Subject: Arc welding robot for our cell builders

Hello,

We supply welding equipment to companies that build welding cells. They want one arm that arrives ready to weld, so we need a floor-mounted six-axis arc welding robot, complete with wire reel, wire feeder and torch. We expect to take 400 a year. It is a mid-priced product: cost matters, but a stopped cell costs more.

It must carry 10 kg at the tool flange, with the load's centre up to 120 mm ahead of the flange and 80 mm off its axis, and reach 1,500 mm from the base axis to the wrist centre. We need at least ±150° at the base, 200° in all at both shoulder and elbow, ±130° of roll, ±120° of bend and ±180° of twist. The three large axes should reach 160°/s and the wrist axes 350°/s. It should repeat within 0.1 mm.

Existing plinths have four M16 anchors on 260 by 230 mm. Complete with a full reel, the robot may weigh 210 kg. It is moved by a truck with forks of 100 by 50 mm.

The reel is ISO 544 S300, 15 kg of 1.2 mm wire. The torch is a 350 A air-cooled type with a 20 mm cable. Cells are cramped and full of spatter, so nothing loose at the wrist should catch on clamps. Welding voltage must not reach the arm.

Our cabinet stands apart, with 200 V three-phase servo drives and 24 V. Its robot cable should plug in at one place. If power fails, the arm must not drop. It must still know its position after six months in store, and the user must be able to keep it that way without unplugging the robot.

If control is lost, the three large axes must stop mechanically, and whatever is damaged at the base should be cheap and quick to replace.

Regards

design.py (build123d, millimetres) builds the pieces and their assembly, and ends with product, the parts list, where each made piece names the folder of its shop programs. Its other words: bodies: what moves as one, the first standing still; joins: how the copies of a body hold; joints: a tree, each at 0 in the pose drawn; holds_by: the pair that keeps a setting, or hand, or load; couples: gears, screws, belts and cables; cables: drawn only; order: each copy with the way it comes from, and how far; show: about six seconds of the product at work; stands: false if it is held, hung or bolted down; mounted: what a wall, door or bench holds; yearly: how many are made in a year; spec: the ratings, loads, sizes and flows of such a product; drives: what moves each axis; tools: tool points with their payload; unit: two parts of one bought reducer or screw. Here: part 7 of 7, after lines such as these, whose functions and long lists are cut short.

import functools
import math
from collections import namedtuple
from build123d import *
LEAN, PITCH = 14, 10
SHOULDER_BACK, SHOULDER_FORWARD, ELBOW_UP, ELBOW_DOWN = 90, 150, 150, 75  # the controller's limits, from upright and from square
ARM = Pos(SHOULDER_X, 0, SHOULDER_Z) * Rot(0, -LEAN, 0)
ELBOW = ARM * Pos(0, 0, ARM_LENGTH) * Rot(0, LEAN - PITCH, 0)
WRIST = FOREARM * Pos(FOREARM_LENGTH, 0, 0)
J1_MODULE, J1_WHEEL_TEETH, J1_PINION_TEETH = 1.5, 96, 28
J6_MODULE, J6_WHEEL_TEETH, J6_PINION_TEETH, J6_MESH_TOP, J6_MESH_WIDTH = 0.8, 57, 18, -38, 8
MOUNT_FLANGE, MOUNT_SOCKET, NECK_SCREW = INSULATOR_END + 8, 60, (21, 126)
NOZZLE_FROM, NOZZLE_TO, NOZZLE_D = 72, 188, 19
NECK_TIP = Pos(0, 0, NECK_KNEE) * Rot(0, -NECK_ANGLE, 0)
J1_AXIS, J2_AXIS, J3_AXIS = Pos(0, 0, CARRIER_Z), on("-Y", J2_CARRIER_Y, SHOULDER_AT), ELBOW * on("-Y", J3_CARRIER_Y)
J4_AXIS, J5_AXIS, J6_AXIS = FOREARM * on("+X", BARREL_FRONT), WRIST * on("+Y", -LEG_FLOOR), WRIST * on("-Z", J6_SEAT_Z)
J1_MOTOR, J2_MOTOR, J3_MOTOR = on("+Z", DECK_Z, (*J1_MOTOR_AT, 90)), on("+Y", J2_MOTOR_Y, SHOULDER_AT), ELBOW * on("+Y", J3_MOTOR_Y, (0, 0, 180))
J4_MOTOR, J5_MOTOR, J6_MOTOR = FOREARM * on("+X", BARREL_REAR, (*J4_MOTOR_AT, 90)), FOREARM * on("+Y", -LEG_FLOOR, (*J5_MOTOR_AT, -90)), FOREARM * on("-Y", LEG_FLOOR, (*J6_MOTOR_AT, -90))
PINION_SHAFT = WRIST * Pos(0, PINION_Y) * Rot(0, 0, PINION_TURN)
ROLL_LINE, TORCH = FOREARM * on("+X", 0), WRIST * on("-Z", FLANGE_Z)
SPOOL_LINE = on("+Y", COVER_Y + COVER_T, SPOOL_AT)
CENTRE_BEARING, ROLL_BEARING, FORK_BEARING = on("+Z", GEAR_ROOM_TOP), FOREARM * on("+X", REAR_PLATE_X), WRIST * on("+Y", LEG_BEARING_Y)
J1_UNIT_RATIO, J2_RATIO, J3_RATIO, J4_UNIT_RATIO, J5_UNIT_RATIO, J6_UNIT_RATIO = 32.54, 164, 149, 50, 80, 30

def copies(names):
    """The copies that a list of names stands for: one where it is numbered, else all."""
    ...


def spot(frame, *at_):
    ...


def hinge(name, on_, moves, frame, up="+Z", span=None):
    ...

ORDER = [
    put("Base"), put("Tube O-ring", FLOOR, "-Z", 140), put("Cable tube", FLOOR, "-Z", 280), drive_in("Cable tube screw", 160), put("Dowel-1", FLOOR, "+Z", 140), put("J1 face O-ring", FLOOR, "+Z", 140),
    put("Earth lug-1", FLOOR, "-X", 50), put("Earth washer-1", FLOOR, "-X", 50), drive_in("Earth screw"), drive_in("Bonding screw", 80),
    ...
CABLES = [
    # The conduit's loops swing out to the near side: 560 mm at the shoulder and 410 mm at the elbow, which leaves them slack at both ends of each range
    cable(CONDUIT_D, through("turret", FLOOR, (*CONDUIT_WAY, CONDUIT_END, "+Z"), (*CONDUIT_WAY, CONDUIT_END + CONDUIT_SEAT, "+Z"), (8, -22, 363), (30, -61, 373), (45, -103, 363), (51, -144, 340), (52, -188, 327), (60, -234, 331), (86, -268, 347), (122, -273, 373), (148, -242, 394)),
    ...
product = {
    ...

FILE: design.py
    "joints": [
        hinge("swing", "base", "turret", J1_AXIS, span=(-170, 170)),
        hinge("shoulder", "turret", "lower arm", ARM, "+Y", (LEAN - SHOULDER_BACK, LEAN + SHOULDER_FORWARD)),
        hinge("elbow", "lower arm", "elbow", ELBOW, "+Y", (PITCH - LEAN - ELBOW_UP, PITCH - LEAN + ELBOW_DOWN)),  # J1 to J3 meet their stops a degree past these limits
        hinge("roll", "elbow", "forearm", J4_AXIS, span=(-150, 150)),
        hinge("bend", "forearm", "wrist", WRIST, "+Y", (-90 - 135, -90 + 135)),
        hinge("twist", "wrist", "flange", J6_AXIS, span=(-210, 210)),
        {**hinge("spool", "turret", "spool", SPOOL_LINE), "holds_by": copies("Brake pad, Spool hub")},
        hinge("J1 centre gear", "turret", "J1 centre gear", CENTRE_BEARING), hinge("J1 rotor", "turret", "J1 rotor", J1_MOTOR),
        hinge("J2 rotor", "turret", "J2 rotor", J2_MOTOR), hinge("J3 rotor", "elbow", "J3 rotor", J3_MOTOR),
        hinge("J4 input", "elbow", "J4 input", J4_AXIS), hinge("J4 rotor", "elbow", "J4 rotor", J4_MOTOR),
        hinge("J5 input", "forearm", "J5 input", J5_AXIS), hinge("J5 rotor", "forearm", "J5 rotor", J5_MOTOR),
        hinge("J6 input", "wrist", "J6 input", J6_AXIS), hinge("pinion shaft", "wrist", "pinion shaft", PINION_SHAFT, "-Z"),
        hinge("cross shaft", "wrist", "cross shaft", FORK_BEARING), hinge("J6 rotor", "forearm", "J6 rotor", J6_MOTOR, "-Z"),
    ],
    "couples": [
        {"follows": "J1 centre gear", "drive": "swing", "ratio": -J1_UNIT_RATIO, "between": copies("J1 centre gear, J1 reducer carrier"), "unit": True},
        {"follows": "J1 rotor", "drive": "J1 centre gear", "ratio": -J1_WHEEL_TEETH / J1_PINION_TEETH, "between": copies("Turret pinion, J1 centre gear")},
        {"follows": "J2 rotor", "drive": "shoulder", "ratio": -J2_RATIO, "between": copies("J2 input gear, J2 reducer case"), "unit": True},
        {"follows": "J3 rotor", "drive": "elbow", "ratio": J3_RATIO, "between": copies("J3 input gear, J3 reducer carrier"), "unit": True},
        {"follows": "J4 input", "drive": "roll", "ratio": -J4_UNIT_RATIO, "between": copies("J4 reducer input, J4 reducer output"), "unit": True},
        {"follows": "J4 rotor", "drive": "J4 input", "between": copies("J4 motor pulley, Roll pulley"), "belt": "J4 belt-1"},
        {"follows": "J5 input", "drive": "bend", "ratio": -J5_UNIT_RATIO, "between": copies("J5 reducer input, J5 reducer output"), "unit": True},
        {"follows": "J5 rotor", "drive": "J5 input", "between": copies("Small pulley-1, Large pulley-1"), "belt": "J5 belt-1"},
        {"follows": "J6 input", "drive": "twist", "ratio": -J6_UNIT_RATIO, "between": copies("J6 reducer input, J6 reducer output"), "unit": True},
        {"follows": "pinion shaft", "drive": "J6 input", "ratio": -J6_WHEEL_TEETH / J6_PINION_TEETH, "between": copies("Pinion shaft, Twist gear")},
        {"follows": "cross shaft", "drive": "pinion shaft", "ratio": -1, "between": copies("Mitre gear-1, Mitre gear-2")},
        {"follows": "J6 rotor", "drive": "cross shaft", "between": copies("Large pulley-2, Cross shaft pulley"), "belt": "J6 belt-1"},
    ],
    "drives": [
        {"joint": "swing", "by": copies("J1 motor, J1 rotor"), "rated": 490, "peak": 1225, "speed": 210, "brake": True},
        {"joint": "shoulder", "by": copies("J2 motor, J2 rotor"), "rated": 780, "peak": 1960, "speed": 180, "brake": True},
        {"joint": "elbow", "by": copies("J3 motor, J3 rotor"), "rated": 245, "peak": 610, "speed": 200, "brake": True},
        {"joint": "roll", "by": copies("J4 motor, J4 rotor"), "rated": 34, "peak": 100, "speed": 450, "brake": True},
        {"joint": "bend", "by": copies("J5 motor, J5 rotor"), "rated": 27, "peak": 56, "speed": 395, "brake": True},
        {"joint": "twist", "by": copies("J6 motor, J6 rotor"), "rated": 16, "peak": 34, "speed": 420, "brake": True, "with": "bend"},
    ],
    "tools": [{"on": "Tool flange-1", "at": spot(TORCH, 0, 0, 0), "payload_kg": 10}],
    # All rails come from the control cabinet through the connector on the base. Its stop buttons open the drives' contactor, and the brakes close.
    # The cabinet has the main switch and the breakers, and its drives limit each motor's current.
    # Earth comes by the connector's first contact to the base's screw, by a core of each motor's lead to that link, and by a 2.5 mm2 core of the conduit to the lower arm's screw.
    # 200 V three-phase from six drives: J1 and J2 11 A (33 A peak) on the 40 A contacts, in 12 mm leads of 4 x 1.5 + 2 x 0.5 mm2;
    # J3 4.5 A (14 A) on two 10 A contacts a phase, J4 2.5 A (8 A), J5 and J6 1.2 A (4 A) on one, in the 12 mm power trunk, then from the strip's upper row in a lead each, with six poles: phases, earth and brake.
    # 24 V 3 A from the cabinet's brake outputs: a pair to each motor's brake, in that motor's power lead.
    # 5 V 0.6 A, a serial pair and the battery's pair to each encoder, never in a lead or plug with the drives' voltage: J1 and J2 in the screened 6 mm leads; J3 to J6 in the screened 7 mm signal trunk,
    # then from the strip's lower row in a screened 5 mm lead each. The screens go through the plugs' shells to earth at the connector.
    # 3.6 V 0.3 mA from the battery pack, through the battery board and the connector, keeps the six encoders' counts.
    # From the welding source, by screened pairs of the power trunk and the feeder's lead, a pair each: 0 to 24 V 4 A from its speed controller to the feed motor; the tacho's signal back;
    # 24 V 0.2 A from its own switched output to the gas valve, for pre-flow, post-flow and purge.
    # 350 A of welding current and the gas come to the feeder's back by the user's cable and hose, which are clipped on the lower arm's two plates
    # The 20 mm torch cable carries wire, gas, the welding current and the shock sensor's 24 V pair, which ends on a safety input.
    "cables": CABLES,
    "order": ORDER,
    "show": [
        {"move": {"swing": -35, "shoulder": 42, "elbow": 12, "roll": 25, "bend": -30, "twist": -110}, "seconds": 1.5},
        {"move": {"swing": -25, "shoulder": 52, "elbow": 10, "roll": 20, "bend": -42, "twist": -110}, "seconds": 0.6},
        {"move": {"swing": 25, "shoulder": 52, "elbow": 10, "roll": -20, "bend": -42, "twist": 110}, "seconds": 2.4, "steady": True},
        {"move": {"swing": 0, "shoulder": 0, "elbow": 0, "roll": 0, "bend": 0, "twist": 0}, "seconds": 1.5},
    ],
    "stands": False,
    "mounted": ["Base-1"],
    "spec": {"grams": 185000, "volts": 200, "watts": 1500,
             "flows": [{"of": "argon", "bar": 3, "in": spot(TORCH, 0, 0, MOUNT_SOCKET + 2), "out": spot(TORCH * NECK_TIP, 0, 4.5, NOZZLE_TO - 3), "bore": 2}]},  # the shielding gas, argon with 18 % CO2; the mass is an estimate: an arm of 155 kg, and 30 kg of spool, feeder and torch
}
